A data centre or hospital with two mains supplies needs a static transfer switch: a floor-standing cabinet lineup that feeds one critical load from whichever supply is healthy. When the preferred supply fails, the load must move to the other so fast that computers ride through. Staff must be able to repair the switching part, or take out any breaker, while the load stays fed by hand from either supply. The two supplies must never be joined.

The lineup stands in an indoor electrical room with access from front and rear. Cables come up through the floor at the rear. It arrives by truck and is carried in by forklift. Joints around the switching devices must be checked for heat with the doors shut.

| Need | Target or limit |
|---|---|
| Yearly volume | 40 |
| Works cost | at most 300,000 US dollars |
| Supply and load | 480 V, three phases, 60 Hz, 4000 A without pause |
| Room air | 0 to 40 °C |
| Overload | 125% for 30 minutes, in air of 40 °C |
| Available short-circuit current | 65 kA |
| Gap in the load's supply at a transfer | at most 8 ms |
| Heat given to the room at full load | at most 25 kW |
| Overall width, depth, height | 5400 x 2000 x 2750 mm |
| Longest section carried in | 3000 mm |
| Mass in all | at most 7000 kg |
| Protection | IP20 |
| Cables, each supply and the load | twelve two-hole lugs a phase, NEMA holes 14.3 mm at 44.45 mm |
| Control faults | one failed control supply or controller must not drop the load |

---

**1. What 8 ms and 65 kA demand**

The load is √3 x 480 V x 4000 A = 3.3 MVA. A gap of 8 ms is about half a cycle. A pair of motor-driven breakers needs tens of milliseconds, so the transfer must be made by semiconductors. Breakers are left for isolation and service.

A fault of 65 kA can peak at about 2.2 x 65 = 143 kA. That peak sizes the bus supports, and it decides how the semiconductors are protected.

**2. Twelve thyristors, one deep**

Each phase of each supply gets one opposed pair of disc thyristors: 2 x 3 x 2 = 12. With the two supplies in opposition, a blocked disc sees 2 x 392 = 784 V at the peak. It stands 1800 V, so one disc each way is enough. Only one supply's six discs conduct at a time, at 2 kW each: 12 kW. With fuses, copper and the rest I expect 20 kW. Two discs in series would add 12 kW and break the 25 kW limit.

A breaker is too slow to save a disc in a 65 kA fault. One semiconductor fuse in each output phase should let through about 37 MA²s, and the disc stands 44 MA²s. The margin is thin and must be confirmed with the chosen parts.

**3. Six breakers, two high**

Each supply has an input breaker and a bypass breaker. The load has two output breakers in parallel, each rated for the full 4000 A, so that one can be drawn out while the static path still protects the load. The bypass bus joins the load downstream of the outputs. With inputs and outputs open, the thyristors are isolated and the load runs on.

Six breaker bays side by side would be 6 x 1168 + 1346 = 8354 mm wide. Two breakers high in three bays gives frames of 610 + 736 + 3 x 1168 = 4850 mm. Trapped keys let only one bypass close, and never with the opposite input closed. A wired trip backs up the second rule.

**4. Bus bars that hold together in a fault**

A phase is two copper leaves of 120 x 12 mm: 4000 / 2880 = 1.39 A/mm². One leaf would double both the density and the heat in the bars. Where a link meets a main bar their leaves interleave, so the lap is 48 mm thick with three contact faces.

Phases lie in lanes 105 mm apart. At the peak the force is 2 x 10⁻⁷ x 143,000² / 0.105 = 39 kN/m. Glass-polyester plates 32 mm thick, with a closed slot for each leaf, stand no more than 414 mm apart in the clear along the main runs. The lanes of the two supplies are 145 mm apart, with a barrier between them under the roof.

**5. Air cooling, and what it gives up**

Each disc is pressed between two finned sinks. A seat takes 1 kW at an estimated 0.048 K/W, a rise of 48 K. I estimate 115 °C at the junction in air of 40 °C.

A liquid loop would also keep the thyristors cool enough in an overload on the hottest day. It needs pumps, an exchanger and fluid beside 480 V parts, and it works against the cost aim. I choose air, which leaves the shortfall in the check to be made good.

Six 172 mm fans blow up through one duct. At an estimated 0.7 m³/s, 13 kW warms the air by 13,000 / (0.7 x 1.1 x 1005) = 17 K. The fans sit in one drawer behind a hatch.

**6. Ninety kilonewtons on every disc**

Two M16 bolts and a spring leaf of 120 x 16 mm press each disc. The bolts are 190 mm apart: 45 kN x 95 mm / 5120 mm³ = 835 MPa, so the leaf is hardened 42CrMo4. The standard temper yields at only about 750 MPa in this thickness, so a harder one must be specified on the drawing. It bends 1.5 mm at full force, and that is how the fitter sets it. The sinks' spines pass through the laminate walls, with 2 mm between shoulder and wall, so the clamp force bypasses the laminate.

Columns are 206 mm apart and sinks 190 mm wide. A 12 mm laminate barrier stands in the 16 mm between them. The front half of a pair comes out as one unit for service.

**7. Two sections that a forklift can carry**

The lineup parts between the first and second breaker bays. With the bar ends that stand out, the longer section is 2629 mm. The splices are staggered by 120 mm, so each phase's bolts have a free line for a socket.

Left bare, the splice clamps of two phases would be 30 mm apart, and in the far lanes a bolt head would pass 18 mm from the next phase's bar, with only the epoxy coat to help. That is too little where a flashover could burn someone. So each clamp plate wears a silicone boot, and a silicone cap over each bolt head fills the hole in the boot. The copper left open between the boots, for cooling, is 105 - 2 x 24 = 57 mm from the next phase's bar. The barrier of the two supplies stands midway between their splices, 8.5 mm clear of the boots.

The base has eight fork openings in front, with eight to match at the rear. Under the thyristor bay the floor has no front sill, so a 70 x 20 mm S355 bar backs the rail. A 150 mm fork with 10 kN gives it 10,000 x (361 - 75) / 4 / 4667 = 153 MPa.

**8. Control that survives one fault**

Three 48 V supplies, one from each source and one from the load, share a bus through diodes. Each gives 1500 / 48 = 31 A, against a need of about 25 A. Two controllers watch each other.

**Making forty a year**

- Frames, doors and covers: mostly steel sheet of 1.5 to 4 mm, laser cut or turret punched, folded, welded where needed and powder coated. Forty sets don't pay for press tools.
- Heat sinks: 12 x 250 + 6 x 510 mm is 6.1 m a lineup, or 242 m a year. One extrusion section serves both lengths. Seats and spine ends are machined and nickel plated.
- Bus: copper bar, sawn, drilled and bent on the flat at 20 mm inside radius. Joints are plated; main bars, bent links and cable pads are epoxy coated between them. Holes of 20 mm for M16 absorb bending errors.
- Insulating plates: routed GPO-3, with relieved corners where square edges enter.
- Clamps: sawn or turned 42CrMo4, hardened. Splice clamps are stainless 304, since magnetic steel round a single phase would heat.
- Splice boots and bolt caps: cast silicone, 18 of each a lineup, or 720 a year.
- Bought: breakers, thyristors, fuses, snubbers, fans, current transformers, surge suppressors, supplies, touchscreen, infrared windows, latches, hinges, key exchange and fasteners.

**Order of assembly**

1. Weld and coat bases and frames. Set up the thyristor bay.
2. Build the stack: lower feeds, barriers, rear wall, rear sinks, output bars, fuses, upper feeds, front frame. Then bolt in the six pairs from the front and slide in the fan drawer.
3. Add the breaker bays, earth bar, breakers and bus supports.
4. Fit risers and links hand tight, slide in the main bars and bolt up lane by lane. Add cable combs, then splices, with the boots already on their clamps; cap the bolt heads once they are tight.
5. Add the control bay and wiring, then guards, doors, covers and hood. Test.

**Check against the brief**

- Volume of 40: met by processes that need no press tools.
- Works cost: not costed. It decided air cooling and folded sheet. Parts and labour must be priced against the 300,000 dollars before release.
- 4000 A in air of 0 to 40 °C: to be tested. I estimate 115 °C at the junctions and a rise of 65 K, give or take 10, in the top bus. UL 891 allows switchboard bus 65 K, so there is no margin: more copper or more air under the roof has to be worked out first.
- 125% for 30 minutes at 40 °C: missed. Junctions would reach about 138 °C; the thyristors stand the overload up to about 25 °C air, but the overload trip of a 4000 A input breaker is likely to open within the half hour. Breakers rated 1.25 x 4000 = 5000 A are needed, and stronger fans or longer sinks must take at least 40 - 25 = 15 K off the junctions; bays, mass, 48 V supplies and cost may grow. The 15 K rests on estimates, and the fuses, rated 5500 A, would carry 5000 A in warm air: junctions, fuses and bus are to be tested in that overload.
- 65 kA: to be tested, with the thin fuse margin above.
- Gap of 8 ms: to be tested; I expect about 4 ms.
- Heat of 25 kW: 20 kW estimated, to be tested.
- Size: met, 4870 x 1764 x 2462 mm over side panels and hood, within 5400 x 2000 x 2750 mm.
- Longest section: met, 2629 mm of at most 3000 mm.
- Mass: the planning figure is 5500 kg, but the parts add up to about 6270 kg, against a limit of 7000 kg. To be weighed.
- IP20: vent slots are at most 10 mm wide; to be tested with the finger.
- Lugs: met; two pads a phase, each with three positions on both faces, take twelve, on 14.3 mm holes at 44.45 mm. Cables come up through a gland plate in the floor at the rear of each breaker bay, as asked.
- One control fault: to be tested.
- Service on bypass: met by the circuit, but not yet safe with a breaker out: its cradle's contacts can stay live, and the model has no shutters over them. Cradles with shutters must be chosen.
- Supplies never joined: to be tested. Keys and trips guard the breakers, and the firing logic guards the thyristors.
- Heat check with doors shut: missed in part. Seven infrared windows serve the upper half of the thyristor bay; their view is to be tested. Joints at the lower thyristors, at the fuses and in the breaker bays have none. Insulated temperature probes, read on the touchscreen, must watch those joints; the interface board will need more inputs, and the plug at the shipping split, whose 16 ways are all taken, more ways.

At the splices, the fit of the boots, their effect on the heat there, and the seams between caps and boots at high voltage are to be tested.

**Overload, unseen joints and live contacts**

The model that follows does not yet have the larger breakers with their cooling, the probes or the cradle shutters. All three hold up its release, because needs of the brief are missed.

design.py (build123d, millimetres) builds the pieces and their assembly, and ends with product, the parts list, where each made piece names the folder of its shop programs. Its other words: bodies: what moves as one, the first standing still; joins: how the copies of a body hold; joints: a tree, each at 0 in the pose drawn; stops: copies that meet at the end of a range; order: each copy with the way it comes from, and how far; show: about six seconds of the product at work; yearly: how many are made in a year; spec: the ratings, loads, sizes and flows of such a product; drives: what moves each axis; tools: tool points with their payload; harnesses: wires and cables with their ends, holds and runs, cut to length. Part 1 of 6:

FILE: design.py
"""Static transfer switch, 4000 A, 480 V, three poles: a control bay, a thyristor bay and three breaker bays."""
import math

from build123d import *


# x = 0 is the left face of the frames, y = 0 the face of the doors, z = 0 the floor.

# Sheet
BEND_R = 3  # inside; one thickness in thicker sheet
SKIN_T = 2
FRAME_T = 3
BASE_T = 4
BARRIER_T = 1.5
CLEAR = {4: 4.5, 5: 5.5, 6: 6.6, 8: 9, 10: 11, 16: 17.5}  # clearance holes by thread
RELIEF_D, RELIEF_INSET, WEB_RELIEF_INSET = 6.5, 1.5, 2.75  # drilled at the inside corners of routed slots; further in beside a thin web
PITCH = {3: 0.5, 4: 0.7, 5: 0.8, 6: 1, 8: 1.25, 10: 1.5, 12: 1, 16: 2}  # M12 is the fine thread of the door switches

# Bays
CONTROL_W, SWITCH_W, BREAKER_W = 610, 736, 1168
SWITCH_X = CONTROL_W
TWIN_W = CONTROL_W + SWITCH_W  # these two bays share a base
BREAKER_XS = [TWIN_W + k * BREAKER_W for k in range(3)]
LOAD_X, SOURCE_1_X, SOURCE_2_X = BREAKER_XS
LINEUP_W = TWIN_W + 3 * BREAKER_W
FRAME_FRONT = 40
FRAME_D = 1600
FRAME_REAR = FRAME_FRONT + FRAME_D
MID_Y = FRAME_FRONT + FRAME_D / 2
FRAME_TOP = 2262
ROOF_Z = FRAME_TOP + FRAME_T

# Base
BASE_H, BASE_FLANGE, BASE_LIFT = 127, 40, 10
BASE_INSIDE = FRAME_D - 2 * BASE_FLANGE
FORK_Z, FORK_H, FORK_R = 68, 78, 8
TWIN_FORK_W, TWIN_FORK_XS = 361, (428, 988)
BAY_FORK_W, BAY_FORK_XS = 308, (382, 938)
LINTEL_L, LINTEL_W = 500, 70  # behind the fork opening of the thyristor bay
BASE_BOLT_ZS = (43, 68, 93)
TAB_W, TAB_BOLT = 40, 24
END_TAB_W, END_TAB_BOLTS = 68, (27, 52)
TWIN_MEMBERS = ((0, 1), (692, -1), (693, 1), (1240, 1), (1340, -1))  # x of the web, and the way its tabs point
BAY_ENDS = ((0, 1), (BREAKER_W, -1))
BAY_STRUTS = ((617, -1), (716, 1))
TIE_OFFSETS = (270, 640)  # behind the front rail
TIE_HOLES = ((1108, 50), (1108, 75))
AIR_WINDOW, AIR_WINDOW_PITCH = (340, 70), 460  # in the cross members under the thyristor bay
EARTH_PAD_X, EARTH_PAD_Z, EARTH_PAD_W, EARTH_PAD_H, EARTH_PAD_T = 1134, 58, 25, 45, 10
FLOOR_BOLT_Y, FLOOR_BOLT_PITCH, FLOOR_BOLT_INSET = 20, 152.4, 127
ANCHOR_D, ANCHOR_Y, ANCHOR_INSET = 14, 16, 100
TWIN_BOLT_XS = [x + way * TAB_BOLT for x, way in TWIN_MEMBERS]
BAY_BOLT_XS = [x + way * b for x, way in BAY_ENDS for b in END_TAB_BOLTS] + [x + way * TAB_BOLT for x, way in BAY_STRUTS]

# Frames
FLOOR_Z = BASE_H + FRAME_T
POST_W, POST_D, POST_H = 40, 60, FRAME_TOP - FLOOR_Z
RAIL_H, RAIL_W = 50, 38
HEAD_Z = FRAME_TOP - RAIL_H / 2
PARTITION_X, BARRIER_X = CONTROL_W - POST_W + RAIL_W, POST_W - RAIL_W - BARRIER_T  # left faces, in their bays
SIDE_RAIL_L = FRAME_D - 2 * POST_D
POST_YS = (FRAME_FRONT + POST_D / 2, FRAME_REAR - POST_D / 2)
GRID, GRID_HOLE = 25, (10.5, 10.5)  # cabinet frame holes at 25, square for cage nuts and M10 bolts
JOIN_ZS, JOIN_Y, COLLAR_H = (355, 1230, 2080), 9, 2.5
FLANGE_HOLE_X = 28
SILL_H = 50
SILL_TOP = BASE_H + SILL_H
DOOR_POST_X, DOOR_POST_W = 100, 51
GLAND_W, GLAND_D, GLAND_Y, GLAND_LAP = 820, 260, 1440, 24
INTAKE_SLOT, INTAKE_PITCH, INTAKE_COUNT, FLOOR_FILTER = (100, 10), (108, 14), (4, 27), (430, 380)
ACCESS_Y, ACCESS_ZS, ACCESS_SIZE, ACCESS_LAP = 790, (900, 1850), (340, 600), 24  # hand holes in the control partition
SHEET_SCREW_D, SHEET_SCREW_CORE, SHEET_SCREW_L = 4.8, 3.8, 9.5
ROOF_SLOT, ROOF_SLOT_PITCH = (100, 10), (115, 22)
EXHAUST_COUNT, VENT_COUNT = (4, 40), (3, 16)
ROOF_VENT_Y, CAP_VENT_Y, VENT_X = 360, 1250, 500

# Covers
PANEL_D, PANEL_GAP, DIMPLE_D = 10, 2, 14
PANEL_BOTTOM, PANEL_SPLIT, PANEL_TOP = 133, 1273, 2270
LOWER_SIDE_ZS, UPPER_SIDE_ZS = (230, 1180), (1380, 2180)
REAR_SCREW_ZS = (190, 1196, 2202)
FILLER_X0, FILLER_X1 = 5, 113
FILLER_SCREW_XS, FILLER_SCREW_ZS = (52, 87), (150, 2247)
CAP_GAP, CAP_TOP, CAP_H = 5, 2310, 46
CAP_SCREW_XS, CAP_SCREW_Z, THUMB_D, THUMB_H = (673, 749), 2295, 30, 8
ROOF_INSET, ROOF_LIP = 10, 43

# Hood
HOOD_X, HOOD_W, HOOD_H, HOOD_FRONT, HOOD_L, HOOD_FLANGE = 938, 508, 138, 70, 1100, 25  # its height at the middle
HOOD_FALL = 1.7  # degrees: the cap drains to the rear
HOOD_Y = HOOD_FRONT + HOOD_L / 2
HOOD_SLOT, HOOD_SLOT_PITCH, HOOD_SLOT_COUNT, HOOD_SLOT_Z = (80, 8), (118, 30), (9, 3), 70
HOOD_SCREW_PITCH, HOOD_SCREW_INSET, HOOD_FOOT_INSET = 160, 12, 62
HOOD_BAR_L, HOOD_BAR_W = 450, 24
HOOD_CAP_W, HOOD_OVERHANG, HOOD_LIP = 546, 160, 22
WING_H = 37  # rise of the side wings, at 45 degrees

# Doors
DOOR_D = 32  # the latch side reaches back to the frame and is the stop
DOOR_TOP = 2265
TWIN_DOOR_Z, BREAKER_DOOR_Z = 124, 131
CONTROL_DOOR, SWITCH_DOOR, BREAKER_DOOR = (4, 606), (4, 730), (115, 1165)  # edges, from the left of the bay
DOOR_SWING = 110
HINGE_INSET, HINGE_ZS = 12, (285, 1025, 2000)
HINGE_D, HINGE_H, HINGE_PIN_D, HINGE_PIN_H, HINGE_ARM, HINGE_REACH = 14, 30, 8, 22, 7, 31
HINGE_LEAF, HEEL_X, HEEL_DROP = 70, 5, 10
LOUVRE_L, LOUVRE_W, LOUVRE_H, LOUVRE_PITCH = 96, 11, 7, (127, 17)
CONTROL_LOUVRES = ((305, 191), LOUVRE_PITCH, (3, 20))  # middle of the lowest edge; pitch and count of columns and rows
SWITCH_LOUVRES = ((389, 327), (113, 18.5), (4, 12))
BREAKER_LOUVRES = ((716, 199), LOUVRE_PITCH, (4, 18))
FILTER_T, FILTER_MARGIN, FILTER_FLANGE, FILTER_RIM = 14, 3, 20, 18
LATCH_X, LATCH_Y, LATCH_Z, LATCH_SWING = 62, 6, 1017, 60  # the lever's pivot, from the door's left edge
LATCH_L, LATCH_H, LATCH_MID, LATCH_CUP, LATCH_DEPTH, LATCH_SCREW_X = 87, 37, 30, (80, 28), 20, 55
LEVER_W, LEVER_T, LEVER_PLAY = 22, 8, 0.4
KEY_X, KEY_D = 50, 17
BARREL_D, CAM_SIZE, CAM_T, KEY_TURN = 14, (8, 27), 3, 90
WINDOW_X, WINDOW_ZS, WINDOW_W, WINDOW_H = 744, (1731, 715), 308, 378
WINDOW_SIGHT, PANE_SIZE, PANE_T, WINDOW_FRAME_T = (292, 352), (350, 410), 5, 4
WINDOW_PLUG_D, WINDOW_PLUGS = 6, [(sx * 163, sz * 194) for sx in (-1, 1) for sz in (-1, 0, 1)]  # the frame is plug welded through the door
WINDOW_SCREWS = [(x, z * 0.75) for x, z in WINDOW_PLUGS if z]
PORT_D, PORT_H, PORT_COVER_T, PORT_SCREW_R, PORT_THREAD, PORT_SIGHT = 104, 14, 3, 45, 75, 62
PORTS = ((611, 2078, -10), (380, 2025, -10), (176, 2003, 27), (192, 1845, -10), (611, 1670, -10), (266, 1482, 27), (561, 1416, -10))  # x, z, slant of the screws
PORT_COVER_D, PORT_UNLOCK = 102, 14 * 360
HATCH_X, HATCH_Z, HATCH_SIZE, HATCH_OPENING = 382, 221, (600, 105), (556, 86)
HATCH_SCREWS = [(sx * 289, z) for sx in (-1, 1) for z in (15, -41)]
BOND_X, BOND_Z, STUD_FLANGE, RING_T = 60, 1360, 3, 1  # earth stud, from the hinge axis; a ring terminal's tongue
LABEL_T = 0.5
WARNING_X, WARNING_Z, WARNING_SIZE = 92, 1077, (84, 66)
SERVICE_X, SERVICE_Z, SERVICE_SIZE = 88, 957, (81, 61)
NAMEPLATE_X, NAMEPLATE_Z, NAMEPLATE_SIZE, NAMEPLATE_T = 692, 2060, (254, 64), 1

# Operator panel, about the middle of the screen
SCREEN_X, SCREEN_Z, SCREEN_SIZE = 305, 1612, (304, 228)
BEZEL_SIZE, BEZEL_FACE, BEZEL_RIM_T, BEZEL_T, BEZEL_CHAMFER = (410, 416), (380, 388), 5, 12, 1.5
BEZEL_SCREWS = [(sx * 198, sz * 164) for sx in (-1, 1) for sz in (-1, 1)]
BEZEL_OPENING = (376, 392)
SCREEN_CASE, SCREEN_FLANGE, SCREEN_D = (326, 252), (364, 264), 34
SCREEN_SCREWS = [(sx * 173, sz * 110) for sx in (-1, 1) for sz in (-1, 1)]
ALARM_AT, ALARM_SIZE, ALARM_HOLE = (45, 175), (30, 25), 22.5  # 22 mm hole
SOUNDERS, SOUND_HOLE, SOUND_PITCH = ((-96, 173), (96, 173)), 5, (7, 6.5)
PIN_HOLE, LIGHT_HOLE_AT, SOUNDER_HOLES = 3, (0, 162), (34, 22)
SCREEN_SOCKET_Y, SCREEN_SOCKET_Z, ALARM_DEPTH, SOUNDER_SIZE = 22, 40, 40, (40, 28)

# Draw-out breakers; x from the middle of the cradle, z from the middle of the fascia
BREAKER_X, BREAKER_ZS = 640, (1727, 711)
CRADLE_W, CRADLE_FRONT, CRADLE_REAR, CRADLE_BOTTOM, CRADLE_TOP = 804, 130, 520, -215, 210
CRADLE_BOLTS = [(sx * 330, y) for sx in (-1, 1) for y in (180, 440)]
FASCIA_X, FASCIA_Y, FASCIA_SIZE = 102, 102, (274, 324)  # deep enough for the door to shut on a disconnected breaker
TRIP_H, TRIP_T = 77, 10
HANDLE_X, HANDLE_Y, HANDLE_Z, HANDLE_W, HANDLE_L, HANDLE_SWING = FASCIA_X - 60, FASCIA_Y + 8, -130, 19, 202, 70
BUTTON_X, OPEN_Z, CLOSE_Z, BUTTON_SIZE, BUTTON_TRAVEL = FASCIA_X + 27, 32, -13, (28, 30), 3
RACKING, DRAW_OUT = 80, 280  # cranked off its contacts, then pulled out on the rails
CRADLE_WALL, RUNNER_Z, RUNNER_T, RUNNER_H, RUNNER_LIP, RUNNER_LUG, RUNNER_PLAY = CRADLE_W / 2 - 30, -90, 12, 50, (140, 340), (490, 510), 0.3
POLE_PITCH, STAB_Z, STAB_W, STAB_END, STAB_BOLT_Y, STAB_NUT_T = 250, 60, 160, 620, 575, 20
POLES = (-POLE_PITCH, 0, POLE_PITCH)
SHELF_ZS = [z + CRADLE_BOTTOM for z in BREAKER_ZS]
SIDE_RAIL_ZS = [z - RAIL_H / 2 for z in SHELF_ZS]
DEAD_FRONT_W, DEAD_FRONT_Z, DEAD_FRONT_D, DEAD_FRONT_SCREW = 960, (182, 2208), 48, 440
DEAD_FRONT_RETURN, PAWL_NOTCH = 84, (44, 18 + HINGE_PIN_H)  # its flange at the door post
KEY_BLOCK, KEY_BLOCK_SCREW, KEY_BLOCK_THREAD, KEY_PITCH = (200, 50, 32), 90, 12, 48
SECONDARY_AT, SECONDARY_TOP, SECONDARY_PITCH = (-375, 150), CRADLE_TOP + 25, 8  # the cradle's control terminals

# Bus: two leaves of 120 x 12 a phase, one thickness apart
BAR_W, BAR_T, BAR_R = 120, 12, 20
BAR_BOLTS, BAR_END, BAR_HOLE = (-30, 30), 45, 20  # the holes give M16 bolts 2 each way, for the errors of bends and frames
NUT_PLATE = (100, 40, 16)
LANE_PITCH, SOURCE_GAP = 105, 40
NEAR_LANES = [675 + k * LANE_PITCH for k in range(3)]
FAR_LANES = [y + 3 * LANE_PITCH + SOURCE_GAP for y in NEAR_LANES]
FEED_LANES = NEAR_LANES + FAR_LANES
SOURCE_BARRIER_Y, SOURCE_BARRIER_H = 957.5, 150  # midway between the splices of the two sources
MAIN_LEAVES = (-1.5 * BAR_T, 0.5 * BAR_T)  # middles of the leaves from the lane; links lie between and behind them
LINK_LEAVES = (-0.5 * BAR_T, 1.5 * BAR_T)
LINK_RISE = 270
TOP_STAB_Z, BOTTOM_STAB_Z = BREAKER_ZS[0] + STAB_Z, BREAKER_ZS[1] - STAB_Z
RISER_Z = sum(BREAKER_ZS) / 2
FEED_Z = TOP_STAB_Z + LINK_RISE
BYPASS_Z = BOTTOM_STAB_Z + LINK_RISE
OUTPUT_Z = 1337
SPLIT_X, SPLIT_GAP = SOURCE_1_X, 10  # shipping split
SPLICE_XS = [SPLIT_X - 130 + phase * 120 for phase in range(3)]  # staggered, so that each bolt has a free line past the other phases
SPLICE_BOLT, SPLICE_L, SPLICE_H, SPLICE_CLAMP_W, SPLICE_CLAMP_T, SPLICE_BOLT_L = 85, 100, 210, 90, 30, 110
SPLICE_BOOT_T, SPLICE_BOOT_BACK, HEAD_CAP_D, HEAD_CAP_BORE, HEAD_CAP_H = 3, 5, 42, 39, 17  # the cap grips the bolt's washer
BUS_ROOM, RATCHET_ROOM = 30, 110  # in the windows of the barriers: round live metal, and beyond the outer lanes
PAD_X, PAD_NECK, PAD_SLANT, PAD_END = 86, 58, 30, 1553  # past its riser a pad is joggled in, so that all six stand evenly apart
PAD_PITCH = POLE_PITCH / 2
LUG_HOLE, LUG_PITCH, LUG_COUNT, LUG_END = 14.3, 44.45, 3, 20  # NEMA pad
PAD_TAP, PAD_TAP_DEPTH = 80, 16  # M6 in its edges, from its end
SUPPORT_T, SUPPORT_RIM, SUPPORT_PLAY = 32, 40, 0.4
BAR_PLAY, MAIN_BAR_PLAY, SHEET_PLAY = 2.5, 1.5, 1.5  # of a slot: round a bent and a straight bar before their coat of 0.3, and across laminate as sold
STATIONS = [LOAD_X + 181, LOAD_X + 765, SOURCE_1_X + 181, SOURCE_2_X + 515]  # supports on the frames
BUS_COMB_XS = [LOAD_X + 515, LOAD_X + 969, SOURCE_1_X + 560, SOURCE_1_X + 969, SOURCE_2_X + 125]  # between them: spans under 430, for 65 kA
OUTPUT_COMB_X = SWITCH_X + 495
RISER_BRACE_Y, RISER_BRACE_SIZE, RISER_BRACE_T = 980, (760, 160), 20
SPACER_SIZE, SPACER_T, UPPER_SPACER_Y, LOWER_SPACER_Y, LINK_SPACER_Y = (2 * POLE_PITCH + BAR_W, 40), 10, 535, 700, 920
HANGER_BOLT, PEDESTAL_BOLT, PEDESTAL_DROP, PEDESTAL_W, PEDESTAL_FLANGE = 250, 100, 140, 260, 25
FEED_Y = (NEAR_LANES[0] + FAR_LANES[2]) / 2
COMB_X, COMB_Y, COMB_W, COMB_T, COMB_ZS, COMB_BOLT_ZS = 628, 1350, 944, 20, (800, 1435), (860, 1337)
COMB_POST_SPAN, COMB_POST_W, COMB_POST_T, COMB_BOLT_SPAN = 968, 50, 6, 904
CLEAT_L, CLEAT_SCREW = 58, 45
LASHING_D, LASHING_ZS = 12, (840, 1100)
BRACE_Y, BRACE_ZS, BRACE_SIZE, BRACE_STAND_W, BRACE_CLEAT_Y = FAR_LANES[1] + BAR_T / 2, (915, 1460), (640, 320), 160, 30
CT_SIZE, CT_L, CT_SCREWS = (300, 190), 45, ((-LANE_PITCH, 82), (LANE_PITCH, -82))
CT_YS = [lanes[1] - BAR_T / 2 for lanes in (NEAR_LANES, FAR_LANES)]
EARTH_W, EARTH_T, EARTH_Z, EARTH_END = 60, 10, 250, 22
WELD_NUT_W, WELD_NUT_H = 17, 8.1  # DIN 928 M10
EARTH_LEFT_XS = tuple(x - FLANGE_HOLE_X for x in (SWITCH_X, LOAD_X, SPLIT_X))
EARTH_RIGHT_XS = (SPLIT_X + FLANGE_HOLE_X, SOURCE_2_X + FLANGE_HOLE_X, LINEUP_W - FLANGE_HOLE_X)
EARTH_LAP_XS = (EARTH_LEFT_XS[-1] - 40, EARTH_RIGHT_XS[0] + 40)  # the second bolt in each lap of the splice
SUPPRESSOR_EARTH_X = 1020

# Thyristor stack: a column a phase, source 1 above and source 2 below; sizes from its middle
STACK_X, STACK_Y, STACK_Z = SWITCH_X + SWITCH_W / 2, 335, 1134
COLUMN_PITCH = 206
COLUMNS = (-COLUMN_PITCH, 0, COLUMN_PITCH)
DISC_POLE, DISC_D, DISC_H, DISC_HOLE = 100, 150, 26, 3.5
SHED_D, LOCATOR_XS, LOCATOR_GRIP = DISC_D - 8, (-92, 56), 0.5
DISC_PIN_D, DISC_PIN_L, DISC_PIN_PROUD = 3, 8, 1.3
SINK_W, SINK_BASE, SINK_L, SINK_GAP = 190, 12, 250, 10
FIN_T, FIN_TAPER, FIN_PITCH, FIN_COUNT = 3.5, 0.75, 9, 16  # at the root; what each flank loses toward the tip
FIN_ROOT_R, FIN_TIP_R = 2.5, 0.8
SPINE_W, SHOULDER_W, SHOULDER_H, SINK_THREAD = 40, 60, 2, 22
PLATE_T, COVER_T = 12, 6
SINK_SHOULDER = SINK_BASE + FIN_COUNT * FIN_PITCH + SHOULDER_H
SHOULDER_GAP = 2  # to the duct's walls, which lie on the pole bars and may be 0.9 over their size: the clamps' force passes through the spines alone
SINK_H = SINK_SHOULDER + SHOULDER_GAP + PLATE_T
DUCT_HALF = DISC_H / 2 + SINK_SHOULDER + SHOULDER_GAP
DUCT_BACK = DUCT_HALF + PLATE_T
SPINE_HALF = DISC_H / 2 + SINK_H
TIER_L, TIER_GAP = 2 * SINK_L + SINK_GAP, 240
TIER_Z = (TIER_GAP + TIER_L) / 2
PAIR_ZS = (-(SINK_L + SINK_GAP) / 2, (SINK_L + SINK_GAP) / 2)
DISC_ZS = [side * TIER_Z + z for side in (1, -1) for z in PAIR_ZS]
TIE_ZS, TIE_HOLE, TIE_SLEEVE, TIE_L = (-95, 95), 22.5, 22, 545
POLE_BAR_T = 25
FEED_BOLT_Z, FEED_RUN_Z = 690, 784
OUTPUT_BOLT_Z, OUTPUT_RUN_Z, POLE_BOLT_Z, JOGGLE_DROP, JOGGLE_SLANT = -30, 63, 45, 35, 30
MAIN_FUSE_W, MAIN_FUSE_L, MAIN_FUSE_FACE, MAIN_FUSE_THREAD, MAIN_FUSE_HOLE = 130, 90, 110, 30, 24
FUSE_SOCKET_D, FUSE_VENT_D, FUSE_VENT_X = 54, 14, 74
PUCK_D, PUCK_H, PUCK_CHAMFER = 70, 25, 1
CROWN_H, CROWN_R, CUP_D, CUP_H = 18, 250, 50, 22
SPIGOT_D, SPIGOT_H, SPIGOT_PLAY = 12, 4, 0.2
CLAMP_L, LEAF_W, LEAF_T, YOKE_W, YOKE_T = 240, 120, 16, 50, 40
CHEEK_X, DUCT_W, DUCT_SCREW_X = 328, 728, 350
DUCT_TOP, COLUMN_RIM, COVER_GAP = 740, 13, 1
PLATE_SCREW_ZS = (-700, 0, 700)
HAND_HOLE, MID_COVER_W, STANDOFF_X, STANDOFF_Z, STANDOFF_THREAD = (170, 140), 650, 308, 60, 16
BARRIER_XS = [(k - 1.5) * COLUMN_PITCH for k in range(4)]
BARRIER_TAB, FRONT_TAB_ZS, REAR_TAB_ZS = 50, (-750, 0, 700), (-690, 600)
TAB_PLAY = 2  # in the height of a mortise: barriers and walls each stand on the fan deck, up to 1600 below it
SNUBBER_SIZE, SNUBBER_FOOT, SNUBBER_SCREW, SNUBBER_Z, SNUBBER_TAB_Z, TAB_L = (36, 140, 45), 3, 80, 470, 50, 8
TAP_X, TAP_Y, TAP_D, TAP_L = 30, 600, 24, 62  # tap fuses on the bars
PROBE_Y, PROBE_STUD, PROBE_L = 10, 8, 24
GATE_TAB_X, GATE_TAB_Z = DISC_D / 2 + 5, 2.5
GUARD_W, GUARD_T, GUARD_SCREW, GUARD_RAIL_Z = SWITCH_W - 2 * (POST_W + COVER_GAP), 6, 280, 300
MID_COVER_Y = STACK_Y - DUCT_BACK - COVER_T
STANDOFF_L = MID_COVER_Y - FRAME_FRONT
POCKET_L, POCKET_D, POCKET_WALL, POCKET_R = 70, 29, 6, 6  # room for the pawl of the latch
PAWL_Z = LATCH_Z + HINGE_PIN_H / 2
BAFFLE_Z = 800

# Fan drawer
FAN_D, FAN_H, FAN_BORE, FAN_SCREW, FAN_PITCH = 172, 51, 148, 81, 178
GRILLE_SLOT, GRILLE_WEB, GRILLE_RINGS, GRILLE_SPOKES = 8, 2.5, 4, 8
FANS = [(i * FAN_PITCH, j * FAN_PITCH / 2) for i in (-1, 0, 1) for j in (-1, 1)]
TRAY_W, TRAY_D, TRAY_Z, TRAY_LIP, TRAY_SCREW = 548, 390, 184, 25, 200
DECK_Z = 260
DECK_SLOT, DECK_PITCH, DECK_COUNT = (128, 10), (133, 13), (4, 26)
DECK_D = TRAY_D + 2 * TRAY_LIP
TRAY_SCREW_Y = -(TRAY_D + TRAY_LIP) / 2
DUCT_BOTTOM = DECK_Z + FRAME_T - STACK_Z
DUCT_SILL_H, DUCT_SILL_W = 66, 2 * CHEEK_X - COVER_GAP

# Controls
PLATE_Y, PLATE_W, PLATE_Z, PLATE_FLANGE, PLATE_SCREW = 400, 520, (420, 2020), 22, 238
DIN_L, DIN_W, DIN_H, DIN_TROUGH, DIN_SCREW, DIN_HOOK = 368, 35, 7.5, 27, 170, 3  # DIN rail
DEEP_DIN_H, DEEP_DIN_T = 15, 1.5
PLATE_X, PLATE_FACE = CONTROL_W / 2, PLATE_Y - FRAME_T
DIN_ZS = FUSE_Z, SUPPLY_Z, STRIP_Z = 1840, 1600, 1400
FEEDER_XS = (-120, 0, 120)  # source 1, source 2 and load: each has a supply and a fuse holder
MODULE_W, MODULE_POLE, FUSE_H, SUPPRESSOR_H, TERMINAL_Y = 53, 17.5, 82, 90, 22
HOLDER_XS = (-MODULE_W, 0, MODULE_W)
SUPPLY_SIZE, SUPPLY_TERMINAL, SUPPLY_PITCH = (110, 124, 200), (20, 185), 10
STRIP_W, STRIP_H, WAY_PITCH, WAY_COUNT = 349, 56, 6.2, 56
END_CLAMP_SIZE = (8, 48, 26)
EARTH_WAY, SUPPLY_WAYS, FAN_WAY, BOARD_WAY, GATE_WAY = 3, (9, 25, 53), 13, 29, 41  # the first wired way of each group
DUCT_X, DUCT_SIZE, DUCT_Z, DUCT_SCREW = 205, (40, 80, 1300), 1200, 600
DUCT_SLOT, DUCT_PITCH, DUCT_BEAD = 12, 20, 0.5
DUCT_FIXING_L, DUCT_FIXING_PITCH = 14, 50  # the row of slots in its floor
BOARD_T, BOARD_R, BOARD_LIFT, BOARD_HOLE, BOARD_INSET, BOARD_SPAN = 1.6, 2, 10, 4, 6, 150  # no finger enters behind a board
SENSE_SIZE, SENSE_AT = (300, 140), (0, 1200)
CONTROLLER_SIZE, CONTROLLERS = (140, 100), ((-75, 1030), (75, 1030))
INTERFACE_SIZE, INTERFACE_AT = (260, 140), (0, 800)
GATE_SIZE, GATE_BOARDS = (150, 80), [(x, side * 62) for side in (1, -1) for x in COLUMNS]
CONTROLLER_PLUGS = {"J1": (-58, -20), "J2": (28, 36)}
SENSE_PLUGS = {"J1": (-4, 50), "J2": (-128, 44), "J3": (-128, 10), "J4": (-128, -24), "J5": (130, 28), "J6": (130, -15), "J7": (130, -37),
               **{ref: (x + CONTROLLER_PLUGS["J2"][0], -54) for ref, (x, _) in zip(("J8", "J9"), CONTROLLERS)}}
INTERFACE_PLUGS = {"J1": (-24, -50), "J2": (114, 43), "J3": (114, 16), "J6": (114, -5), "J5": (114, -23), "J4": (114, -44), "J7": (-122, -41)}
MAINS_CAP_AT, MAINS_CAP_SIZE, MAINS_CAP_H, MAINS_CAP_WALL = (-95, 10), (50, 104), 6, 2
GATE_PLUGS = {"J1": (-66, 0), "J2": (60, 18), "J3": (60, -18)}

# Wireways; holes as (y, z)
WIRE_HOLE_D = 40.3  # gland hole M40
TAP_RUN_X, TAP_RUN_Z = -290, 660  # on the back of the stack plate
WIRE_HOLES = SIGNAL_HOLE, MAINS_HOLE, GATE_HOLE, FAN_HOLE = (130, 2160), (545, STACK_Z + TAP_RUN_Z), (130, STACK_Z), (130, 220)
TRUNK_W, TRUNK_R = 60, 4
TRUNK_HOLE = (STACK_Y + DUCT_HALF + TRUNK_W / 2, 2170)
BRIDGE_HOLE, BRIDGE_PITCH = 4.5, 12  # a cable tie passes through a pair of holes
PARTITION_TIES = MAINS_TIE, SIGNAL_TIE, PANEL_TIE, GATE_TIE, FAN_TIE = (470, 1970), (220, 2160), (160, 1400), (220, STACK_Z), (220, 300)
LOAD_RUN_Z, LOAD_TIE_XS, BARRIER_TIE_YS, BARRIER_TIE_ZS = 1560, (-360, -260, -50, 115), (1250, 930, 620), (1750, 2050)
INLET_Z, INLET_TIE_X, FUSED_Z, FUSED_TIE_X, GATE_EXIT_Z = MAINS_TIE[1], 35, 1730, -35, 1070  # runs across the mounting plate
INLET_LIFTS = (5.5, 7.5, 10)  # the bundle thickens toward the partition
BOND_TIE = (-238, 1280)
SITE_ENTRY = (100, 350)  # in the floor, for the conduit of the alarm and Modbus lines
BUS_TIES = ((-40, 920), (80, 960), (50, 700))  # under the controllers and the interface board
RAIL_TIE_INSET, RAIL_TIE_SPAN, RAIL_TIE_Y = 170, 300, 20
DOOR_POST_TIE_Y, DOOR_POST_TIE_ZS = 40, (2070, 1730, 1390, 1050)
COMB_POST_TIE_Y, COMB_POST_TIE_ZS = 34, (150, -150, -450, -750)  # from its heel and its middle
COVER_TIE_X, GATE_LEAD_X, GATE_NOTCH, LEAD_HOLE, PROBE_LEAD_Z = -81, 84, (18, 12), 14, 14
FAN_TIE_X, TRAY_HOLE_X, TRAY_TIE_X = -75, -240, -150
CT_TIE_YS, CT_TIE_Z = (660, 1010), FEED_Z - 145
DOOR_SWITCH_X, DOOR_SWITCH_GAP, DOOR_SWITCH_TAIL = 260, 4, 26
SADDLE_X, SADDLE_ZS, SADDLE_H = 515, (1560, 1750), 15

CUT = Mode.SUBTRACT


# Features. Each runs along an axis from start to end; its sketch lies in (y, z) for "x", (x, z) for "y" and (x, y) for "z".
def plane_at(axis, at):
    return {"x": Plane.YZ.offset(at), "y": Plane.XZ.offset(-at), "z": Plane.XY.offset(at)}[axis]


def pull(sketch, axis, start, end, mode):
    extrude(sketch, amount=end - start, dir=tuple(float(axis == a) for a in "xyz"), mode=mode)


def pads(axis, start, end, size, at=((0, 0),), r=0, mode=Mode.ADD):
    with BuildSketch(plane_at(axis, start)) as sketch:
        with Locations(*at):
            if r:
                RectangleRounded(*size, r)
            else:
                Rectangle(*size)
    pull(sketch.sketch, axis, start, end, mode)


def windows(axis, start, end, size, at=((0, 0),), r=0):
    pads(axis, start, end, size, at, r, CUT)


def bosses(axis, start, end, d, at=((0, 0),), mode=Mode.ADD):
    with BuildSketch(plane_at(axis, start)) as sketch:
        with Locations(*at):
            Circle(d / 2)
    pull(sketch.sketch, axis, start, end, mode)


def holes(axis, start, end, d, at=((0, 0),)):
    bosses(axis, start, end, d, at, CUT)


def mortises(axis, start, end, size, at):
    """Routed slots, relieved at the corners for what has square edges."""
    windows(axis, start, end, size, at)
    holes(axis, start, end, RELIEF_D, [(u + du, v + dv) for u, v in at for du, dv in corners(size, RELIEF_INSET)])


def bridges(axis, start, end, at, across):
    """Pairs of holes for cable ties, side by side along the sketch's first (0) or second (1) axis."""
    holes(axis, start, end, BRIDGE_HOLE, [p for middle in at for p in grid((BRIDGE_PITCH, BRIDGE_PITCH), (2 - across, 1 + across), middle)])


def hexagon(start, end, across_flats, mode=Mode.ADD):
    with BuildSketch(plane_at("z", start)) as sketch:
        RegularPolygon(across_flats / 2, 6, major_radius=False)
    pull(sketch.sketch, "z", start, end, mode)


def profile(axis, start, end, points, mode=Mode.ADD):
    with BuildSketch(plane_at(axis, start)) as sketch:
        Polygon(*points, align=None)
    pull(sketch.sketch, axis, start, end, mode)


def block(xs, ys, zs, mode=Mode.ADD):
    with Locations((sum(xs) / 2, sum(ys) / 2, sum(zs) / 2)):
        Box(abs(xs[1] - xs[0]), abs(ys[1] - ys[0]), abs(zs[1] - zs[0]), mode=mode)


def folded(axis, start, end, path, t, r=None, centred=False):
    """Sheet or bar bent along a path. The metal lies to the left of the path, or astride it if centred."""
    r = r or max(t, BEND_R)
    points = [Vector(*p) for p in path]
    ways = [(b - a).normalized() for a, b in zip(points, points[1:])]
    lefts = [Vector(-w.Y, w.X) for w in ways]
    mitres = [lefts[0], *((a + b) / (1 + a.dot(b)) for a, b in zip(lefts, lefts[1:])), lefts[-1]]
    right = [p - m * (t / 2 * centred) for p, m in zip(points, mitres)]
    left = [p + m * t for p, m in zip(right, mitres)]
    with BuildSketch(plane_at(axis, start)) as sketch:
        Polygon(*right, *left[::-1], align=None)
        for k, (a, b) in enumerate(zip(ways, ways[1:]), 1):
            inside, outside = (left[k], right[k]) if a.cross(b).Z > 0 else (right[k], left[k])
            fillet(sketch.vertices().sort_by_distance(inside)[0], r)
            fillet(sketch.vertices().sort_by_distance(outside)[0], r + t)
    pull(sketch.sketch, axis, start, end, Mode.ADD)


def channel(axis, start, end, web, flange, t=FRAME_T):
    """A folded channel; its back lies on the sketch's second axis."""
    folded(axis, start, end, [(flange, web / 2), (0, web / 2), (0, -web / 2), (flange, -web / 2)], t)


def pan(xs, zs, depth, t=SKIN_T, left_depth=None, right_depth=None):
    """A sheet with its face on y = 0 and four flanges folded toward +y; the corners are notched."""
    (x0, x1), (z0, z1), bend = xs, zs, BEND_R + t
    folded("z", z0 + bend, z1 - bend, [(x0, left_depth or depth), (x0, 0), (x1, 0), (x1, right_depth or depth)], t)
    folded("x", x0 + bend, x1 - bend, [(depth, z1), (0, z1), (0, z0), (depth, z0)], t)


def about(size, middle=0):
    return middle - size / 2, middle + size / 2


def grid(pitch, count, middle=(0, 0)):
    return [(middle[0] + (i - (count[0] - 1) / 2) * pitch[0], middle[1] + (j - (count[1] - 1) / 2) * pitch[1]) for i in range(count[0]) for j in range(count[1])]


def corners(size, inset, middle=(0, 0)):
    return grid((size[0] - 2 * inset, size[1] - 2 * inset), (2, 2), middle)


def grown(size, by):
    return size[0] + by, size[1] + by


# ---- Base
def floor_bolt_xs(width, front):
    if front and width == BREAKER_W:
        return [width / 2 + k * FLOOR_BOLT_PITCH for k in range(-3, 4)]
    return [FLOOR_BOLT_INSET, width - FLOOR_BOLT_INSET]


def base_rail(widths, fork_w, fork_xs, bolt_xs):
    """A channel with its flanges outward. The front rail is bolted to the cross members, the rear one welded."""
    length, front = sum(widths), bool(bolt_xs)
    floor_xs = [sum(widths[:k]) + x for k, w in enumerate(widths) for x in floor_bolt_xs(w, front)]
    with BuildPart() as rail:
        folded("x", 0, length, [(0, 0), (BASE_FLANGE, 0), (BASE_FLANGE, BASE_H), (0, BASE_H)], BASE_T)
        windows("y", 0, BASE_FLANGE, (fork_w, FORK_H), [(x, FORK_Z) for x in fork_xs], FORK_R)
        holes("z", BASE_H - BASE_T, BASE_H, 8, [(x, FLOOR_BOLT_Y) for x in floor_xs])
        holes("z", 0, BASE_T, ANCHOR_D, [(x, ANCHOR_Y) for x in (ANCHOR_INSET, length - ANCHOR_INSET)])
        if front:
            holes("y", 0, BASE_FLANGE, CLEAR[8], [(x, z) for x in bolt_xs for z in BASE_BOLT_ZS])
        else:
            mirror(about=Plane.XZ, mode=Mode.REPLACE)
    return rail.part


def make_twin_front_rail():
    return base_rail((CONTROL_W, SWITCH_W), TWIN_FORK_W, TWIN_FORK_XS, TWIN_BOLT_XS)


def make_twin_rear_rail():
    return base_rail((CONTROL_W, SWITCH_W), TWIN_FORK_W, TWIN_FORK_XS, ())


def make_bay_front_rail():
    return base_rail((BREAKER_W,), BAY_FORK_W, BAY_FORK_XS, BAY_BOLT_XS)


def make_bay_rear_rail():
    return base_rail((BREAKER_W,), BAY_FORK_W, BAY_FORK_XS, ())


def make_fork_lintel():
    """Welded behind the front rail where the floor has no sill. A fork's 10 kN gives it 150 MPa."""
    with BuildPart() as lintel:
        block(about(LINTEL_L), (0, LINTEL_W), (FORK_Z + FORK_H / 2, BASE_H))
    return lintel.part


def base_member(length, tab, bolt_xs, airy=False):
    with BuildPart() as member:
        channel("z", BASE_LIFT, BASE_H, length, tab, BASE_T)
        holes("y", *about(length), 8, [(x, z) for x in bolt_xs for z in BASE_BOLT_ZS])
        if airy:
            windows("x", 0, BASE_T, AIR_WINDOW, grid((AIR_WINDOW_PITCH, 0), (3, 1), (0, FORK_Z)), FORK_R)
    return member.part


def make_base_cross_member():
    return base_member(BASE_INSIDE, TAB_W, (TAB_BOLT,), airy=True)


def make_base_end_member():
    return base_member(BASE_INSIDE, END_TAB_W, END_TAB_BOLTS)


def make_base_strut():
    return base_member(TIE_OFFSETS[0], TAB_W, (TAB_BOLT,))


def make_base_tie():
    with BuildPart() as tie:
        folded("x", BASE_T, BREAKER_W - BASE_T, [(BASE_FLANGE, BASE_H), (0, BASE_H), (0, BASE_LIFT)], BASE_T)
        windows("y", 0, BASE_T, (BAY_FORK_W, FORK_H), [(x, FORK_Z) for x in BAY_FORK_XS], FORK_R)
        holes("y", 0, BASE_T, CLEAR[10], TIE_HOLES)
    return tie.part


def make_earth_pad():
    """A bare stainless pad, tapped M10 for the site's earth lug."""
    with BuildPart() as pad:
        pads("y", -EARTH_PAD_T, 0, (EARTH_PAD_W, EARTH_PAD_H))
        holes("y", -EARTH_PAD_T, 0, 10)
    return pad.part


# ---- Frames
def floor_pan(width, front_sill=True):
    """The floor of a bay, with a sill folded up between the posts at front and rear."""
    relief = FRAME_T
    folded("x", POST_W + relief, width - POST_W - relief, [(FRAME_FRONT, SILL_H)] * front_sill + [(FRAME_FRONT, 0), (FRAME_REAR, 0), (FRAME_REAR, SILL_H)], FRAME_T)
    pads("z", 0, FRAME_T, (width, FRAME_D - 6 * FRAME_T), [(width / 2, MID_Y)])
    pads("z", 0, FRAME_T, (POST_W, FRAME_D), [(x, MID_Y) for x in about(width - POST_W, width / 2)])
    holes("z", 0, FRAME_T, CLEAR[8], floor_bolts(width))


def floor_bolts(width):
    return [(x, FRAME_FRONT + FLOOR_BOLT_Y) for x in floor_bolt_xs(width, True)] + [(x, FRAME_REAR - FLOOR_BOLT_Y) for x in floor_bolt_xs(width, False)]


def gland_screws(middle=(0, 0)):
    return corners((GLAND_W, GLAND_D), GLAND_LAP / 2, middle)


def make_control_floor():
    with BuildPart() as floor:
        floor_pan(CONTROL_W)
        holes("z", 0, FRAME_T, WIRE_HOLE_D, [SITE_ENTRY])
    return floor.part


def make_switch_floor():
    """Flat at the front, where the mat over its slots is drawn out."""
    with BuildPart() as floor:
        floor_pan(SWITCH_W, front_sill=False)
        windows("z", 0, FRAME_T, INTAKE_SLOT, grid(INTAKE_PITCH, INTAKE_COUNT, (HATCH_X, STACK_Y)))
    return floor.part


def make_bay_floor():
    with BuildPart() as floor:
        floor_pan(BREAKER_W)
        windows("z", 0, FRAME_T, grown((GLAND_W, GLAND_D), -2 * GLAND_LAP), [(BREAKER_X, GLAND_Y)], 8)
        holes("z", 0, FRAME_T, 6, gland_screws((BREAKER_X, GLAND_Y)))
        holes("y", FRAME_FRONT, FRAME_FRONT + FRAME_T, 6, [(x, FILLER_SCREW_ZS[0] - BASE_H) for x in FILLER_SCREW_XS])
    return floor.part


def make_gland_plate():
    """Aluminium, so that no steel rings a single phase; the installer punches it for the conduits."""
    with BuildPart() as plate:
        pads("z", 0, FRAME_T, (GLAND_W, GLAND_D), r=4)
        holes("z", 0, FRAME_T, CLEAR[6], gland_screws())
    return plate.part


def make_post():
    """Back to back, the plain holes of one post meet the tapped collars of the other."""
    tapped = LOWER_SIDE_ZS + UPPER_SIDE_ZS
    collars = [(JOIN_Y, z - FLOOR_Z) for z in JOIN_ZS]
    with BuildPart() as post:
        channel("z", 0, POST_H, POST_D, POST_W)
        windows("x", 0, FRAME_T, GRID_HOLE, [(0, z - FLOOR_Z) for z in range(FLOOR_Z + 2 * GRID, FRAME_TOP - 2 * GRID, GRID) if z not in tapped + JOIN_ZS])
        holes("x", 0, FRAME_T, 6, [(0, z - FLOOR_Z) for z in tapped])
        bosses("x", FRAME_T, FRAME_T + COLLAR_H, 8 + FRAME_T, collars)
        holes("x", 0, FRAME_T + COLLAR_H, 8, collars)
        holes("x", 0, FRAME_T, CLEAR[8], [(-y, z) for y, z in collars])
        holes("y", *about(POST_D), 6, [(FLANGE_HOLE_X, z - FLOOR_Z) for z in REAR_SCREW_ZS])
        holes("y", *about(POST_D), CLEAR[10], [(FLANGE_HOLE_X, EARTH_Z - FLOOR_Z)])
    return post.part


def make_door_post():
    """An angle between sill and head; the latch of a breaker door closes behind it."""
    with BuildPart() as post:
        folded("z", 0, FRAME_TOP - RAIL_H - SILL_TOP, [(0, POST_D), (0, 0), (DOOR_POST_W, 0)], FRAME_T)
        bridges("x", 0, FRAME_T, [(DOOR_POST_TIE_Y, z - SILL_TOP) for z in DOOR_POST_TIE_ZS], 0)
    return post.part


def rail_tie_xs(width):
    span = width - 2 * RAIL_TIE_INSET
    gaps = math.ceil(span / RAIL_TIE_SPAN)
    return [span * (k / gaps - 0.5) for k in range(gaps + 1)]


def cross_rail(width, tapped):
    with BuildPart() as rail:
        channel("x", *about(width - 2 * POST_W), RAIL_H, RAIL_W)
        holes("y", 0, FRAME_T, 6, tapped)
        holes("y", 0, FRAME_T, 12, [(DOOR_SWITCH_X - width / 2, 0)])
        bridges("z", -RAIL_H / 2, 0, [(x, RAIL_TIE_Y) for x in rail_tie_xs(width)], 1)
    return rail.part


def make_control_cross_rail():
    return cross_rail(CONTROL_W, [(-PLATE_SCREW, 0), (PLATE_SCREW, 0)])


def make_switch_cross_rail():
    return cross_rail(SWITCH_W, [(-GUARD_SCREW, 0), (GUARD_SCREW, 0)])


def make_bay_cross_rail():
    return cross_rail(BREAKER_W, [(x - BREAKER_W / 2, FILLER_SCREW_ZS[1] - HEAD_Z) for x in FILLER_SCREW_XS])


def make_comb_cleat():
    with BuildPart() as cleat:
        folded("z", *about(RAIL_H - 4 * FRAME_T), [(CLEAT_L, 0), (0, 0), (0, -RAIL_W)], FRAME_T)
        holes("y", -FRAME_T, 0, 6, [(CLEAT_SCREW, 0)])
    return cleat.part


def make_comb_post():
    """An angle from floor to roof, tapped for the pad comb and the suppressor's rail. Turned over, it serves the other side."""
    zs = [side * (z - FLOOR_Z - POST_H / 2) for z in (SIDE_RAIL_ZS[0], *COMB_BOLT_ZS) for side in (1, -1)]
    w, t, x = COMB_POST_W, COMB_POST_T, (COMB_POST_SPAN - COMB_BOLT_SPAN) / 2
    with BuildPart() as post:
        profile("z", *about(POST_H), [(0, 0), (w, 0), (w, t), (t, t), (t, w), (0, w)])
        holes("y", 0, t, 6, [(x, z) for z in zs[:2]])
        holes("y", 0, t, 8, [(x, z) for z in zs[2:]])
        bridges("x", 0, t, sorted({(COMB_POST_TIE_Y, side * z) for z in COMB_POST_TIE_ZS for side in (1, -1)}), 0)
    return post.part


def make_side_rail():
    with BuildPart() as rail:
        channel("y", *about(SIDE_RAIL_L), RAIL_H, RAIL_W)
        windows("x", 0, FRAME_T, GRID_HOLE, grid((GRID, 0), (21, 1)))
    return rail.part


def make_hanger_rail():
    with BuildPart() as rail:
        channel("y", *about(FRAME_D - 2 * RAIL_W), RAIL_H, RAIL_W)
        holes("x", 0, FRAME_T, CLEAR[10], [(y - MID_Y, 0) for y in about(2 * HANGER_BOLT, FEED_Y)])
    return rail.part

def pedestal(bus_z, flange):
    bolt_z = bus_z - PEDESTAL_DROP - FLOOR_Z
    with BuildPart() as stand:
        channel("z", 0, bolt_z + RAIL_H / 2, PEDESTAL_W, flange)
        holes("x", 0, FRAME_T, CLEAR[10], [(y, bolt_z) for y in about(2 * PEDESTAL_BOLT)])
    return stand.part


def make_bypass_pedestal():
    return pedestal(BYPASS_Z, PEDESTAL_FLANGE)


def make_output_pedestal():
    return pedestal(OUTPUT_Z, RAIL_W)


def make_brace_stand():
    with BuildPart() as stand:
        channel("z", FLOOR_Z, BRACE_ZS[-1] + PLATE_T, BRACE_STAND_W, RAIL_W)
    return stand.part


def make_cradle_shelf():
    with BuildPart() as shelf:
        folded("x", POST_W, BREAKER_W - POST_W, [(CRADLE_REAR, -RAIL_H), (CRADLE_REAR, 0), (CRADLE_FRONT, 0), (CRADLE_FRONT, -RAIL_H)], FRAME_T)
        holes("z", -FRAME_T, 0, CLEAR[10], [(BREAKER_X + x, y) for x, y in CRADLE_BOLTS])
        holes("y", CRADLE_FRONT, CRADLE_FRONT + FRAME_T, 6, [(x, -RAIL_H / 2) for x in about(2 * DEAD_FRONT_SCREW, BREAKER_X)])
    return shelf.part


def partition(wire_holes):
    block((0, BARRIER_T), about(SIDE_RAIL_L, MID_Y), (FLOOR_Z, FRAME_TOP))
    holes("x", 0, BARRIER_T, WIRE_HOLE_D, wire_holes)
    windows("x", 0, BARRIER_T, (5 * EARTH_T, EARTH_W + 10), [(FRAME_REAR - POST_D, EARTH_Z)])


def access_screws(middle=(0, 0)):
    return grid((0, ACCESS_SIZE[1] + ACCESS_LAP), (1, 2), middle)


def make_control_partition():
    """Its hand holes lead to the fuses and snubbers behind the stack."""
    with BuildPart() as sheet:
        partition((*WIRE_HOLES, TRUNK_HOLE))
        bridges("x", 0, BARRIER_T, PARTITION_TIES, 1)
        windows("x", 0, BARRIER_T, ACCESS_SIZE, [(ACCESS_Y, z) for z in ACCESS_ZS], 10)
        holes("x", 0, BARRIER_T, SHEET_SCREW_CORE, [p for z in ACCESS_ZS for p in access_screws((ACCESS_Y, z))])
    return sheet.part


def make_access_cover():
    with BuildPart() as cover:
        pads("x", -SKIN_T, 0, grown(ACCESS_SIZE, 2 * ACCESS_LAP), r=6)
        holes("x", -SKIN_T, 0, CLEAR[5], access_screws())
    return cover.part


def make_wire_trunk():
    """Earthed steel round the load's tap wires, which stay live on bypass, across the thyristor bay."""
    with BuildPart() as trunk:
        pads("x", *about(SWITCH_W - 2 * COVER_GAP), (TRUNK_W, TRUNK_W), r=TRUNK_R)
        windows("x", *about(SWITCH_W), grown((TRUNK_W, TRUNK_W), -2 * SKIN_T), r=TRUNK_R - SKIN_T)
    return trunk.part


def bus_window(lanes, z, beside, height):
    """Each window passes all three phases of a circuit."""
    width = lanes[-1] - lanes[0] + 4 * BAR_T + 2 * beside
    windows("x", 0, BARRIER_T, (width, height + 2 * BUS_ROOM), [((lanes[0] + lanes[-1]) / 2, z)], 10)


def make_bay_barrier():
    """Beside the thyristor bay. Only bars that are dead on bypass pass it."""
    with BuildPart() as sheet:
        partition((SIGNAL_HOLE, TRUNK_HOLE))
        bridges("x", 0, BARRIER_T, [(TRUNK_HOLE[0], z) for z in BARRIER_TIE_ZS], 0)
        bridges("x", 0, BARRIER_T, [(y, LOAD_RUN_Z) for y in BARRIER_TIE_YS], 1)
        bus_window(NEAR_LANES, OUTPUT_Z, BUS_ROOM, BAR_W)
        bus_window(FEED_LANES, FEED_Z, BUS_ROOM, BAR_W)
    return sheet.part


def make_source_bay_barrier():
    with BuildPart() as sheet:
        partition((SIGNAL_HOLE,))
        bus_window(FEED_LANES, FEED_Z, RATCHET_ROOM, SPLICE_H)
        bus_window(FAR_LANES, BYPASS_Z, RATCHET_ROOM, SPLICE_H)
    return sheet.part


def make_control_roof():
    with BuildPart() as roof:
        block((0, CONTROL_W), (FRAME_FRONT, FRAME_REAR), (0, FRAME_T))
    return roof.part


def hood_feet(middle):
    return grid((HOOD_W + HOOD_FLANGE, HOOD_L - 2 * HOOD_FOOT_INSET), (2, 2), middle)


def make_switch_roof():
    middle = (HOOD_X - SWITCH_X, HOOD_Y)
    with BuildPart() as roof:
        block((0, SWITCH_W), (FRAME_FRONT, FRAME_REAR), (0, FRAME_T))
        windows("z", 0, FRAME_T, ROOF_SLOT, grid(ROOF_SLOT_PITCH, EXHAUST_COUNT, middle))
        holes("z", 0, FRAME_T, 6, hood_feet(middle))
    return roof.part


def make_bay_roof():
    """Its slots lie well away from those of the cap, so that air leaves and nothing drops in."""
    front, rear = FRAME_FRONT + SKIN_T, FRAME_REAR - SKIN_T
    with BuildPart() as roof:
        folded("x", ROOF_INSET, BREAKER_W - ROOF_INSET, [(front, ROOF_LIP), (front, 0), (rear, 0), (rear, ROOF_LIP)], FRAME_T)
        windows("z", 0, FRAME_T, ROOF_SLOT, grid(ROOF_SLOT_PITCH, VENT_COUNT, (VENT_X, ROOF_VENT_Y)))
        holes("y", front, MID_Y, 6, [(x, CAP_SCREW_Z - FRAME_TOP) for x in CAP_SCREW_XS])
        holes("y", MID_Y, rear, 6, [(BREAKER_W / 2, CAP_SCREW_Z - FRAME_TOP)])
    return roof.part


# ---- Covers and hood
def make_roof_cap():
    x0, x1, bend = CAP_GAP, BREAKER_W - CAP_GAP, BEND_R + SKIN_T
    with BuildPart() as cap:
        folded("x", x0 + bend, x1 - bend, [(FRAME_REAR, -CAP_H), (FRAME_REAR, 0), (FRAME_FRONT, 0), (FRAME_FRONT, -CAP_H)], SKIN_T)
        folded("y", FRAME_FRONT + bend, FRAME_REAR - bend, [(x1, -CAP_H), (x1, 0), (x0, 0), (x0, -CAP_H)], SKIN_T)
        holes("y", FRAME_FRONT, MID_Y, CLEAR[6], [(x, CAP_SCREW_Z - CAP_TOP) for x in CAP_SCREW_XS])
        holes("y", MID_Y, FRAME_REAR, CLEAR[6], [(BREAKER_W / 2, CAP_SCREW_Z - CAP_TOP)])
        windows("z", -SKIN_T, 0, ROOF_SLOT, grid(ROOF_SLOT_PITCH, VENT_COUNT, (BREAKER_W / 2, CAP_VENT_Y)))
    return cap.part


def cover_panel(width, zs, screw_span, screw_zs):
    """A shallow pan whose screws sit in dimples that bear on the posts."""
    screws, rise = [(x, z) for x in about(screw_span) for z in screw_zs], PANEL_D - SKIN_T
    with BuildPart() as panel:
        pan(about(width), zs, PANEL_D)
        for y, mode in ((SKIN_T, Mode.ADD), (0, CUT)):
            with Locations(*[(x, y + rise / 2, z) for x, z in screws]):
                Cone(DIMPLE_D / 2 + rise, DIMPLE_D / 2, rise, rotation=(-90, 0, 0), mode=mode)
        holes("y", 0, PANEL_D, CLEAR[6], screws)
    return panel.part


def make_lower_side_panel():
    return cover_panel(FRAME_D, (PANEL_BOTTOM, PANEL_SPLIT - PANEL_GAP), FRAME_D - POST_D, LOWER_SIDE_ZS)


def make_upper_side_panel():
    return cover_panel(FRAME_D, (PANEL_SPLIT + PANEL_GAP, PANEL_TOP), FRAME_D - POST_D, UPPER_SIDE_ZS)


def rear_panel(width):
    return cover_panel(width - 2 * PANEL_GAP, (PANEL_BOTTOM, FRAME_TOP), width - 2 * FLANGE_HOLE_X, REAR_SCREW_ZS)


def make_control_rear_panel():
    return rear_panel(CONTROL_W)


def make_switch_rear_panel():
    return rear_panel(SWITCH_W)


def make_bay_rear_panel():
    return rear_panel(BREAKER_W)


def make_filler_strip():
    with BuildPart() as strip:
        block((FILLER_X0, FILLER_X1), (-SKIN_T, 0), (BREAKER_DOOR_Z, FRAME_TOP))
        holes("y", -SKIN_T, 0, CLEAR[6], [(x, z) for x in FILLER_SCREW_XS for z in FILLER_SCREW_ZS])
    return strip.part


def hood_screws():
    return grid((HOOD_SCREW_PITCH, HOOD_L - 2 * HOOD_SCREW_INSET), (4, 2))


def hood_slope():
    return Pos(0, 0, HOOD_H) * Rot(-HOOD_FALL, 0, 0)
